**Background**

Conveyor builders mount heavy belt pulleys in split plummer blocks. Pulley shafts bend under belt pull, and the blocks are bolted to steelwork that is never quite true. They need a spherical roller bearing, which carries a heavy radial load while the shaft stands out of line with its housing. Our factory has turning, milling, drilling, grinding, presswork, heat treatment, forging and moulding, and regular suppliers of bar, sheet, wire, tube, castings and polymers.

**Goals**

- Static radial rating to ISO 76: at least 550 kN.
- Basic rating life to ISO 281: at least 50,000 h at 100 rpm, with 70 kN radial load and 5 kN thrust in either direction.
- Misalignment: 0.5 degrees in normal running, and 2 degrees while the load is below 30 kN.
- Fitters swing the bearing open to wash and inspect it. No roller may fall out.
- One fitter lifts it by hand: at most 12 kg.

**Constraints**

- Volume: 3,000 a year.
- Housing seat: 200 mm bore, H7, for a bearing 67 mm wide. The shoulder fillets are 3 mm at most.
- Shaft side: a standard adapter sleeve with a 1:12 taper, for a bore of 95 mm at the small end.
- Fitters drive the bearing up the sleeve until 0.05 to 0.07 mm of its radial clearance has gone. At least 0.03 mm must remain.
- Grease enters through an 8 mm port at the middle of the housing seat. The bearing may be fitted at any angle to that port.
- The site is dusty and runs day and night. The housing carries the seals.
- Bearing temperature: up to 100 °C.

**Design reasoning**

**What the pulley asks of the bearing**

The housing and sleeve fix the outside: 200 mm across, 67 mm wide, and a bore of 95 mm that opens at 1:12. I am free only in the ring-shaped space between.

Two load cases size the inside. The first is the 550 kN static rating. The second is life. At a contact angle of 12.5 degrees, thrust counts 0.45 × cot 12.5° = 2.03 times, so the equivalent load is 70 + 2.03 × 5 = 80 kN. Misalignment then decides how much of the width the rollers may use.

**Two leaning rows on one sphere**

The outer raceway is a sphere about the bearing's centre, so the inner ring, cage and rollers swivel in it together.

A single row of long barrels would also align. But its contact lines stand square to the shaft and can lean only as far as the clearance lets them, so it carries thrust poorly. Two rows that lean opposite ways take thrust through the raceways, one row for each direction.

The sphere's radius is 90 mm, which leaves 8 mm of wall under the oil groove. The spherical surface ends 31.8 mm from the middle, at asin(31.8/90) = 20.7 degrees. With rollers 25 mm long at 12.5 degrees, the working part of a barrel ends at 19.9 degrees. That leaves about 0.75 degrees for misalignment. At 13 degrees only about 0.25 would remain, and rollers 27 mm long would leave about 0.1. A smaller angle would bring the rows together and thin the cage between them.

**Fifteen rollers a row**

The rollers are 24.8 mm in diameter. Less the 1 mm corners, 23 mm of their length works. By ISO 76 the rating is 44 × (1 − 0.16) × 30 × 23 × 24.8 × cos 12.5° = 617 kN.

I want an odd number. The cage can then be turned over in the same drilling jig, and the second row falls half a pitch from the first. Thirteen a row would give 535 kN, which is too little. Seventeen of this size would leave little more than 2 mm of brass between pockets at the prong tips, where fifteen leave about 6.

Seventeen slimmer rollers of 22 mm would fit and rate about 636 kN. That is 3 per cent more for four more pockets and four more rollers in each bearing, and the target is already met.

Both raceways have a profile radius of 90 mm and the barrels 88. The gap therefore opens to about 0.017 mm at each end of a barrel, and the middle carries more than the edges.

**Keeping the rollers in when the bearing is open**

A pressed steel cage is light, but its shape and pockets need a set of drawing and piercing tools for one size at 3,000 a year. I choose a one-piece brass cage with a central ring and prongs on both sides. It needs a die for a plain ring and a drilling jig, and standard cutters make the pockets. It weighs under 1 kg, which the mass limit allows.

Each pocket is a 25 mm reamed hole along its roller's axis. The hollow prong flanks reach past the roller's middle and close to an opening of about 23 mm, so a 24.8 mm roller can't drop outward. The pocket is open at its outer end. There a low rib on the inner ring, 125.5 mm in diameter, stops the roller from sliding out.

That rib is also in the way at assembly. Pushing a roller over it would spread the prongs by an estimated 0.1 mm or more a side, and might set or crack the brass. A rib low enough to pass freely would let the rollers out again. So each rib gets one filling notch, 1.2 mm deep and about 10 mm wide. It ends in the grinding relief at the rib's foot and doesn't cut the raceway.

**Getting the set through the mouth**

The outer ring's narrowest opening has a radius of 84.2 mm, but the rollers reach out to 90. The full set can't enter, even edgewise. With four pockets empty at each side, only the cage has to pass there.

This sets the cage's outline: 163 mm across and 45 mm wide, with prong tips that slope down by 1.5 mm over the last 6 mm. Its corners reach 83.2 mm from the centre and clear the mouth by 1 mm. Square tips would reach about 84.5 mm and jam.

**Clearance and grease**

Each roller has 0.03 mm at each raceway, which makes 0.12 mm of radial clearance over the diameter. It is set by choosing the rollers' diameter grade.

A groove 12 mm wide and 2 mm deep runs round the outer ring, so the 8 mm port meets it at any angle. Three 5 mm holes lead the grease between the rows. The roller tracks begin about 8 mm from the middle, so the holes stay clear of them, also at 2 degrees.

**Materials and processes**

The outer ring and the rollers are bearing steel 100Cr6. The inner ring is 18 mm thick under its land, and 100Cr6 might harden to only about 50 HRC in the core there. So this ring is of 100CrMnSi6-4, which hardens deeper. All are hardened to about 60 HRC and tempered at 170 °C, well above the 100 °C of service.

The rings are slices of annealed tube, turned in two chuckings. Holes and notches are cut while the steel is soft. Hardening moves the rings, so the fitting and running faces are ground afterwards, and the raceways honed. This is why the inner raceways end in reliefs for the wheel.

At 90,000 a year, the rollers are cold-headed from wire. That asks for rounded corners which the die can fill. They are then hardened, tumbled, ground, honed and sorted in steps of 0.002 mm.

The cage is die-cast in brass CC754S and turned all over. Its pockets are drilled and reamed in a jig and their floors milled. The 25 mm pocket suits a standard reamer.

No finished parts are bought in. The sleeve, its nut and the seals belong to the plummer block.

**Order of assembly**

1. Gauge the rings and choose the roller grade.
2. Slide the cage over a rib onto the inner ring's middle land.
3. Bring each pocket to its notch and slide in a roller, 22 in all. Leave four pockets empty at each of two opposite sides.
4. Pass the set edgewise into the outer ring.
5. With the set still square to the ring, turn the last eight pockets into the open and fill them through the notches.
6. Oil the rollers and swing the set into line. Check the clearance, spin it and oil it again.

**Check against the brief**

- **Static rating: met.** 617 kN against 550, with the rings in line.
- **Life: met by calculation.** The dynamic rating is 1.15 × 88.5 × (2 × 23 × cos 12.5°)^(7/9) × 15^(3/4) × 24.8^(29/27) = 470 kN. Life is (470/80)^(10/3) million turns, or about 60,000 h at 100 rpm. This too holds with the rings in line; life at 0.5 degrees is to be tested.
- **0.5 degrees: met.** Loaded rollers centre themselves in the concave raceways, and their barrels then stay wholly on the sphere to about 0.75.
- **2 degrees below 30 kN: to be tested.** Nearly 2 mm of a barrel's end overhangs. I estimate that the contact itself stays on the sphere up to about 40 kN.
- **No roller falls out: missed in one position.** With the set swung out, a roller can leave if its pocket stands within an estimated 1.3 degrees of its rib's notch. Before release, each notch must get a closure that goes in after the last roller and can't come loose into the raceways. The model still lacks these closures.
- **Mass: met.** 3.6 + 2.8 + 2.7 + 0.7 kg for outer ring, inner ring, rollers and cage, or about 10 kg.
- **Housing, sleeve and port: met.** The outer corners of 4.5 mm clear the 3 mm fillets.
- **Clearance after mounting: met.** The 0.12 mm lies in class C3 of ISO 5753, which starts at 0.11 mm for this tapered bore. At worst 0.11 − 0.07 = 0.04 mm remains, against 0.03.
- **100 °C: met** by the tempering.
- **Dust, day and night: rests on the housing's seals.** The bearing has none, and the basic rating life allows nothing for dirt in the grease.
- **Volume: met** by processes that suit 3,000 sets a year.

Two weak spots remain. Even in the deeper-hardening steel, the core of the inner ring needs a sectioned test piece. Also, hanging rollers stand slightly proud of the sphere when the set swings home. The mouth's 5-degree cone should lift them if they are oiled, but a dry roller may catch. Fitters must oil the rollers first and press in any that still catches with a plastic rod, because the mouth can crush a finger. Washing strips the oil, so this hazard stays open: before release, the cone or the pockets' play must be changed until dry rollers run in too.

design.py (build123d, millimetres) builds the pieces and their assembly, and ends with product, the parts list, where each made piece names the folder of its shop programs. Its other words: bodies: what moves as one, the first standing still; joints: a tree, each at 0 in the pose drawn; couples: gears, screws, belts and cables; order: each copy with the way it comes from, and how far; show: about six seconds of the product at work; stands: false if it is held, hung or bolted down; mounted: what a wall, door or bench holds; planet: wheels on a carrier; part_of: the larger machine; yearly: how many are made in a year; spec: the ratings, loads, sizes and flows of such a product; turn: leaves its place by turning.

FILE: design.py
"""Double-row spherical roller bearing, 95 x 200 x 67, with a one-piece brass cage."""
from math import asin, atan2, cos, degrees, radians, sqrt, tan

from build123d import *


# Outer ring
OUTSIDE_D, WIDTH = 200, 67  # ISO 15, for an H7 housing
SPHERE_R = 90  # the outer raceway; the inner raceways' profile has the same radius
OUTER_CORNER = 4.5
LEAD_IN, LEAD_ANGLE = 1.7, 5  # a cone at each mouth, which lifts hanging rollers into the sphere as the set swings home
MOUTH_ROUND = 0.2
GROOVE_W, GROOVE_DEEP = 12, 2
OIL_D, OIL_HOLES = 5, 3

# Inner ring
BORE_D, TAPER = 95, 1 / 12  # ISO 492 tapered bore at its small end, for an H2319 adapter sleeve
BORE_CORNER = 3
LAND_D = 134  # between the raceways, clear of the barrels; the cage runs on it
RIB_D, RIB_BREAK = 125.5, 0.5  # the ribs keep the rollers in their pockets when the set is swung out
NOTCH_D, NOTCH_DEEP = 26, 1.2  # a filling notch in each rib, through which a roller slides without springing the prongs
RELIEF_R, RELIEF_DEEP = 0.5, 0.3  # for the grinding wheel at each rib's foot, clear of the barrels

# Rollers
ROLLERS = 15  # in each row, evenly spaced
POCKET_D, POCKET_PLAY = 25, 0.2  # the cage's pocket, reamed H7, wraps the roller and keeps it when the set is swung out
ROLLER_D, ROLLER_L, BARREL_R, ROLLER_CORNER = POCKET_D - POCKET_PLAY, 25, 88, 1
CONTACT = 12.5  # degrees
GAP = 0.03  # at each raceway: radial clearance 0.12, class C3 of ISO 5753, set by the choice of the rollers' grade
FLOOR_PLAY, RIB_PLAY = 0.2, 0.3  # at a roller's ends

# Cage
CAGE_D, CAGE_W = 163, 45
TIP_LONG, TIP_DROP = 6, 1.5  # the slope at a prong's tip
PRONG_BORE = 142
WEB_W, WEB_ROOT, WEB_BORE = 3.5, 0.5, LAND_D + 0.3  # the web that centres the cage on the land
SPINE_W = 8.5  # between the rows; a pocket's leaning floor turns level outside the roller's axis

SWING, SWING_LEAN, CAGE_TURN, OIL_TURN = 47, -32, 11, -3

PITCH = 360 / ROLLERS
GROOVE_R = GROOVE_W**2 / (8 * GROOVE_DEEP) + GROOVE_DEEP / 2
CENTRE_R = SPHERE_R - GAP - ROLLER_D / 2  # from the bearing's centre to a roller's, and on to the centre of its inner raceway's arc
TO_FLOOR, TO_RELIEF = ROLLER_L / 2 + FLOOR_PLAY, ROLLER_L / 2 + RIB_PLAY - RELIEF_R  # from a roller's middle
SIDES = [Rot(), Rot(Y=180)]  # with an odd count, the second row falls half a pitch from the first
ROW = Rot(Y=-CONTACT) * Pos(X=CENTRE_R)  # a roller's seat: Z along it, X toward the sphere
SEATS = [side * Rot(Z=i * PITCH) * ROW for side in SIDES for i in range(ROLLERS)]


def beside_roller(out, along):
    """Radius and height of a point that is measured from a roller's middle."""
    point = (ROW * Pos(out, 0, along)).position
    return point.X, point.Z


def on_lead_in(z):
    """Radius and height of a point on the mouth's cone."""
    throat = WIDTH / 2 - LEAD_IN
    return sqrt(SPHERE_R**2 - throat**2) + (abs(z) - throat) * tan(radians(LEAD_ANGLE)), z


RACE_CENTRE = beside_roller(CENTRE_R, 0)
RELIEF_CENTRE = beside_roller(CENTRE_R - sqrt(SPHERE_R**2 - TO_RELIEF**2) + RELIEF_R - RELIEF_DEEP, TO_RELIEF)
NOTCH_X, NOTCH_LONG = RIB_D / 2 - NOTCH_DEEP + NOTCH_D / 2, WIDTH / 2 - RELIEF_CENTRE[1]  # it runs out in the relief, short of the raceway


def make_outer_ring():
    with BuildPart() as ring:
        with BuildSketch(Plane.XZ) as section:
            Polygon(on_lead_in(WIDTH / 2), on_lead_in(0), on_lead_in(-WIDTH / 2), (OUTSIDE_D / 2, -WIDTH / 2), (OUTSIDE_D / 2, WIDTH / 2), align=None)
            fillet(section.vertices().group_by(Axis.X)[1], MOUTH_ROUND)
            fillet(section.vertices().group_by(Axis.X)[-1], OUTER_CORNER)
            with Locations(Rot(Z=180)):
                Circle(SPHERE_R, mode=Mode.SUBTRACT)
            with Locations((OUTSIDE_D / 2 - GROOVE_DEEP + GROOVE_R, 0)):
                Circle(GROOVE_R, mode=Mode.SUBTRACT)
        revolve(axis=Axis.Z)
        with PolarLocations(SPHERE_R, OIL_HOLES):
            Cylinder(OIL_D / 2, OUTSIDE_D - 2 * SPHERE_R, rotation=(0, 90, 0), mode=Mode.SUBTRACT)
    return ring.part


def make_inner_ring():
    with BuildPart() as ring:
        with BuildSketch(Plane.XZ) as section:
            Rectangle(LAND_D / 2, WIDTH / 2, align=Align.MIN)
            with BuildSketch(mode=Mode.SUBTRACT):  # raceway, as far as the relief
                with Locations(RACE_CENTRE):
                    Circle(SPHERE_R)
                with Locations(RELIEF_CENTRE):
                    Rectangle(WIDTH, WIDTH, rotation=CONTACT, align=(Align.CENTER, Align.MIN), mode=Mode.SUBTRACT)
            with Locations(RELIEF_CENTRE):  # relief, and the rib's flank
                Circle(RELIEF_R, mode=Mode.SUBTRACT)
                Rectangle(ROLLER_D, 2 * RELIEF_R, rotation=CONTACT, align=(Align.MIN, Align.CENTER), mode=Mode.SUBTRACT)
            with Locations((RIB_D / 2, RELIEF_CENTRE[1])):  # rib, rounded toward the rollers
                Rectangle(WIDTH, WIDTH, align=Align.MIN, mode=Mode.SUBTRACT)
            fillet(section.vertices().sort_by_distance((RIB_D / 2, RELIEF_CENTRE[1] + RELIEF_R))[0], RIB_BREAK)
            chamfer(section.vertices().group_by(Axis.Y)[-1].sort_by(Axis.X)[-1], RIB_BREAK)
            mirror(about=Plane.XZ)
            Polygon((0, -WIDTH / 2), (BORE_D / 2, -WIDTH / 2), ((BORE_D + TAPER * WIDTH) / 2, WIDTH / 2), (0, WIDTH / 2), align=None, mode=Mode.SUBTRACT)
            fillet(section.vertices().sort_by(Axis.X)[:2], BORE_CORNER)
        revolve(axis=Axis.Z)
        with Locations(*SIDES), Locations((NOTCH_X, 0, WIDTH / 2)):  # filling notches
            CounterSinkHole(NOTCH_D / 2, NOTCH_D / 2 + RIB_BREAK, NOTCH_LONG, counter_sink_angle=90)
    return ring.part


def make_roller():
    with BuildPart() as roller:
        with BuildSketch(Plane.XZ) as section:
            Rectangle(ROLLER_D, ROLLER_L, align=(Align.MIN, Align.CENTER))
            with Locations(Pos(X=ROLLER_D / 2 - BARREL_R) * Rot(Z=180)):
                Circle(BARREL_R, mode=Mode.INTERSECT)
            fillet(section.vertices().group_by(Axis.X)[-1], ROLLER_CORNER)
        revolve(axis=Axis.Z)
    return roller.part


def make_cage():
    with BuildPart() as pocket:
        with Locations(ROW):
            Cylinder(POCKET_D / 2, 2 * ROLLER_L)
        split(bisect_by=Plane.XY.offset(SPINE_W / 2))
        with Locations(ROW):
            Cylinder(POCKET_D / 2, 2 * TO_FLOOR)
    with BuildPart() as cage:
        with BuildSketch(Plane.XZ) as section:
            Polygon((WEB_BORE / 2, 0), (CAGE_D / 2, 0), (CAGE_D / 2, CAGE_W / 2 - TIP_LONG), (CAGE_D / 2 - TIP_DROP, CAGE_W / 2),
                    (PRONG_BORE / 2, CAGE_W / 2), (PRONG_BORE / 2, WEB_W / 2), (WEB_BORE / 2, WEB_W / 2), align=None)
            fillet(section.vertices().sort_by_distance((PRONG_BORE / 2, WEB_W / 2))[0], WEB_ROOT)
            mirror(about=Plane.XZ)
        revolve(axis=Axis.Z)
        with Locations(*SIDES), PolarLocations(0, ROLLERS):
            add(pocket.part, mode=Mode.SUBTRACT)
    return cage.part


UPRIGHT = Pos(Z=OUTSIDE_D / 2) * Rot(X=90)
SET = UPRIGHT * Rot(Z=SWING_LEAN) * Rot(X=SWING) * Rot(Z=90 - CAGE_TURN)
INNER = SET * Rot(Z=4 * PITCH)  # each notch faces a roller that the outer ring shuts in
PLACES = {f"Roller-{i + 1}": SET * seat for i, seat in enumerate(SEATS)}

if __name__ == "__main__":
    roller = make_roller()
    assembly = Compound(children=[
        UPRIGHT * Rot(Z=OIL_TURN) * make_outer_ring(),  # Outer ring-1
        INNER * make_inner_ring(),  # Inner ring-1
        SET * make_cage(),  # Cage-1
        *[place * roller for place in PLACES.values()],  # Roller
    ])

CENTRE, SHAFT, HOUSING = SET.position, SET.z_axis.direction, UPRIGHT.z_axis.direction
SWING_AXIS = HOUSING.cross(SHAFT).normalized()
OUTWARD = {name: 1 if place.z_axis.direction.dot(SHAFT) > 0 else -1 for name, place in PLACES.items()}
LOADED = max(PLACES, key=lambda name: (PLACES[name].position - CENTRE).dot(SWING_AXIS))

# Pure rolling: turns of the cage, and of a roller in its pocket, for one turn of the shaft
CAGE_RATIO = (1 - ROLLER_D / (2 * CENTRE_R)) / 2
SPIN = -CAGE_RATIO * SPHERE_R * cos(radians(CONTACT)) / (ROLLER_D / 2)

# The swivel that brings the shaft into line with the housing
TILT_AXIS = SHAFT.cross(Vector(1, 0, 0)).normalized()
TILT = degrees(atan2(HOUSING.dot(TILT_AXIS.cross(SHAFT)), HOUSING.dot(SHAFT)))
LEAN = degrees(asin(HOUSING.dot(TILT_AXIS)))

# The set enters the outer ring edgewise, with four pockets empty at each side
ENTRY = (SET * Rot(Z=PITCH / 4 - 90)).x_axis.direction
LAST = [name for name, place in PLACES.items() if abs((place.position - CENTRE).dot(ENTRY)) < CENTRE_R / 3]

# A roller's way from its seat: it follows the raceway's arc, just clear of it, until it lies parallel to the shaft, and leaves through the notch
TIP_AT = Pos(CENTRE_R, 0, -0.5)  # in the seat's axes
NOTCHES = [(INNER * side * Pos(NOTCH_X, 0, WIDTH / 2)).position for side in SIDES]
FIRST = [min(PLACES, key=lambda name: (PLACES[name].position - notch).length) for notch in NOTCHES]


def through_notch(name):
    """The roller whose pocket faces the notch slides in, inner end first."""
    place = PLACES[name]
    tip = {"at": (place * TIP_AT).position, "axis": place.y_axis.direction, "angle": CONTACT}
    return {"put": [name], "turn": tip, "from": SHAFT * OUTWARD[name], "travel": ROLLER_L}


def fill_rows(names):
    """The others take the same way one by one, each pocket being turned to the notch; a row stands as one step"""
    return [{"put": [name for name in names if OUTWARD[name] == side], "from": SHAFT * side, "travel": WIDTH} for side in (1, -1)]


STEEL = {"material": "bearing steel 100Cr6", "finish": "ground steel"}
product = {
    "name": "Spherical roller bearing",
    "yearly": 3000,
    "pieces": {
        "Outer ring": {"folder": "outer_ring", **STEEL},
        "Inner ring": {"folder": "inner_ring", **STEEL, "material": "bearing steel 100CrMnSi6-4"},  # hardens deeper, for the thick land; its core needs a sectioned test piece
        "Roller": {"folder": "roller", **STEEL},
        "Cage": {"folder": "cage", "material": "brass CC754S", "finish": "brass"},
    },
    "bodies": {"outer": ["Outer ring-1"], "inner": ["Inner ring-1"], "cage": ["Cage-1"], **{name.lower(): [name] for name in PLACES}},
    "joints": [
        # No stop: the shaft turns without end, and the unmounted set swivels all round
        # In service it may lean 0.5 degrees under normal load (the barrels stay wholly on the sphere to 0.75), and 2 under light load (to 40 kN)
        {"name": "shaft", "type": "ball", "on": "outer", "moves": "inner", "at": CENTRE, "axis": SHAFT, "range": [-180, 180]},
        {"name": "cage", "type": "hinge", "on": "inner", "moves": "cage", "at": CENTRE, "axis": SHAFT},
        # The rollers have no pins: they float in their pockets and pass the load from ring to ring, so the cage carries none
        *[{"name": name.lower(), "type": "hinge", "on": "cage", "moves": name.lower(), "at": place.position, "axis": place.z_axis.direction * OUTWARD[name]}
          for name, place in PLACES.items()],
    ],
    "couples": [
        {"follows": "cage", "drive": "shaft.turn", "ratio": CAGE_RATIO - 1, "between": [LOADED, "Outer ring-1"], "friction": True, "planet": True},
        *[{"follows": name.lower(), "drive": "shaft.turn", "ratio": SPIN, "between": [name, "Inner ring-1"], "friction": True, "planet": True} for name in PLACES],
    ],
    "order": [
        {"put": ["Inner ring-1"]},
        {"put": ["Cage-1"], "from": SHAFT, "travel": WIDTH},
        *map(through_notch, FIRST),
        *fill_rows([name for name in PLACES if name not in FIRST + LAST]),
        {"put": ["Outer ring-1"], "turn": {"at": CENTRE, "axis": HOUSING.cross(ENTRY), "angle": HOUSING.get_angle(ENTRY)}, "from": ENTRY, "travel": 150},
        *fill_rows(LAST),  # with the set still square to the outer ring and the notch turned into the open; it swings home afterwards
    ],
    "show": [
        {"move": {"shaft.tilt": TILT, "shaft.lean": LEAN}, "seconds": 1.5},
        {"move": {"shaft.turn": 720}, "seconds": 3, "steady": True},
        {"move": {"shaft.tilt": 0, "shaft.lean": 0}, "seconds": 1.5},
    ],
    "stands": False,
    "mounted": ["Outer ring-1"],
    "part_of": "conveyor pulley's plummer block",
    # Radial ratings: 617 kN static (ISO 76), 470 kN dynamic (ISO 281); they hold only with the rings in line
    "spec": {"grams": 10000, "loads": [{"on": "Inner ring-1", "newtons": 610000, "way": SWING_AXIS, "at": CENTRE}]},
}
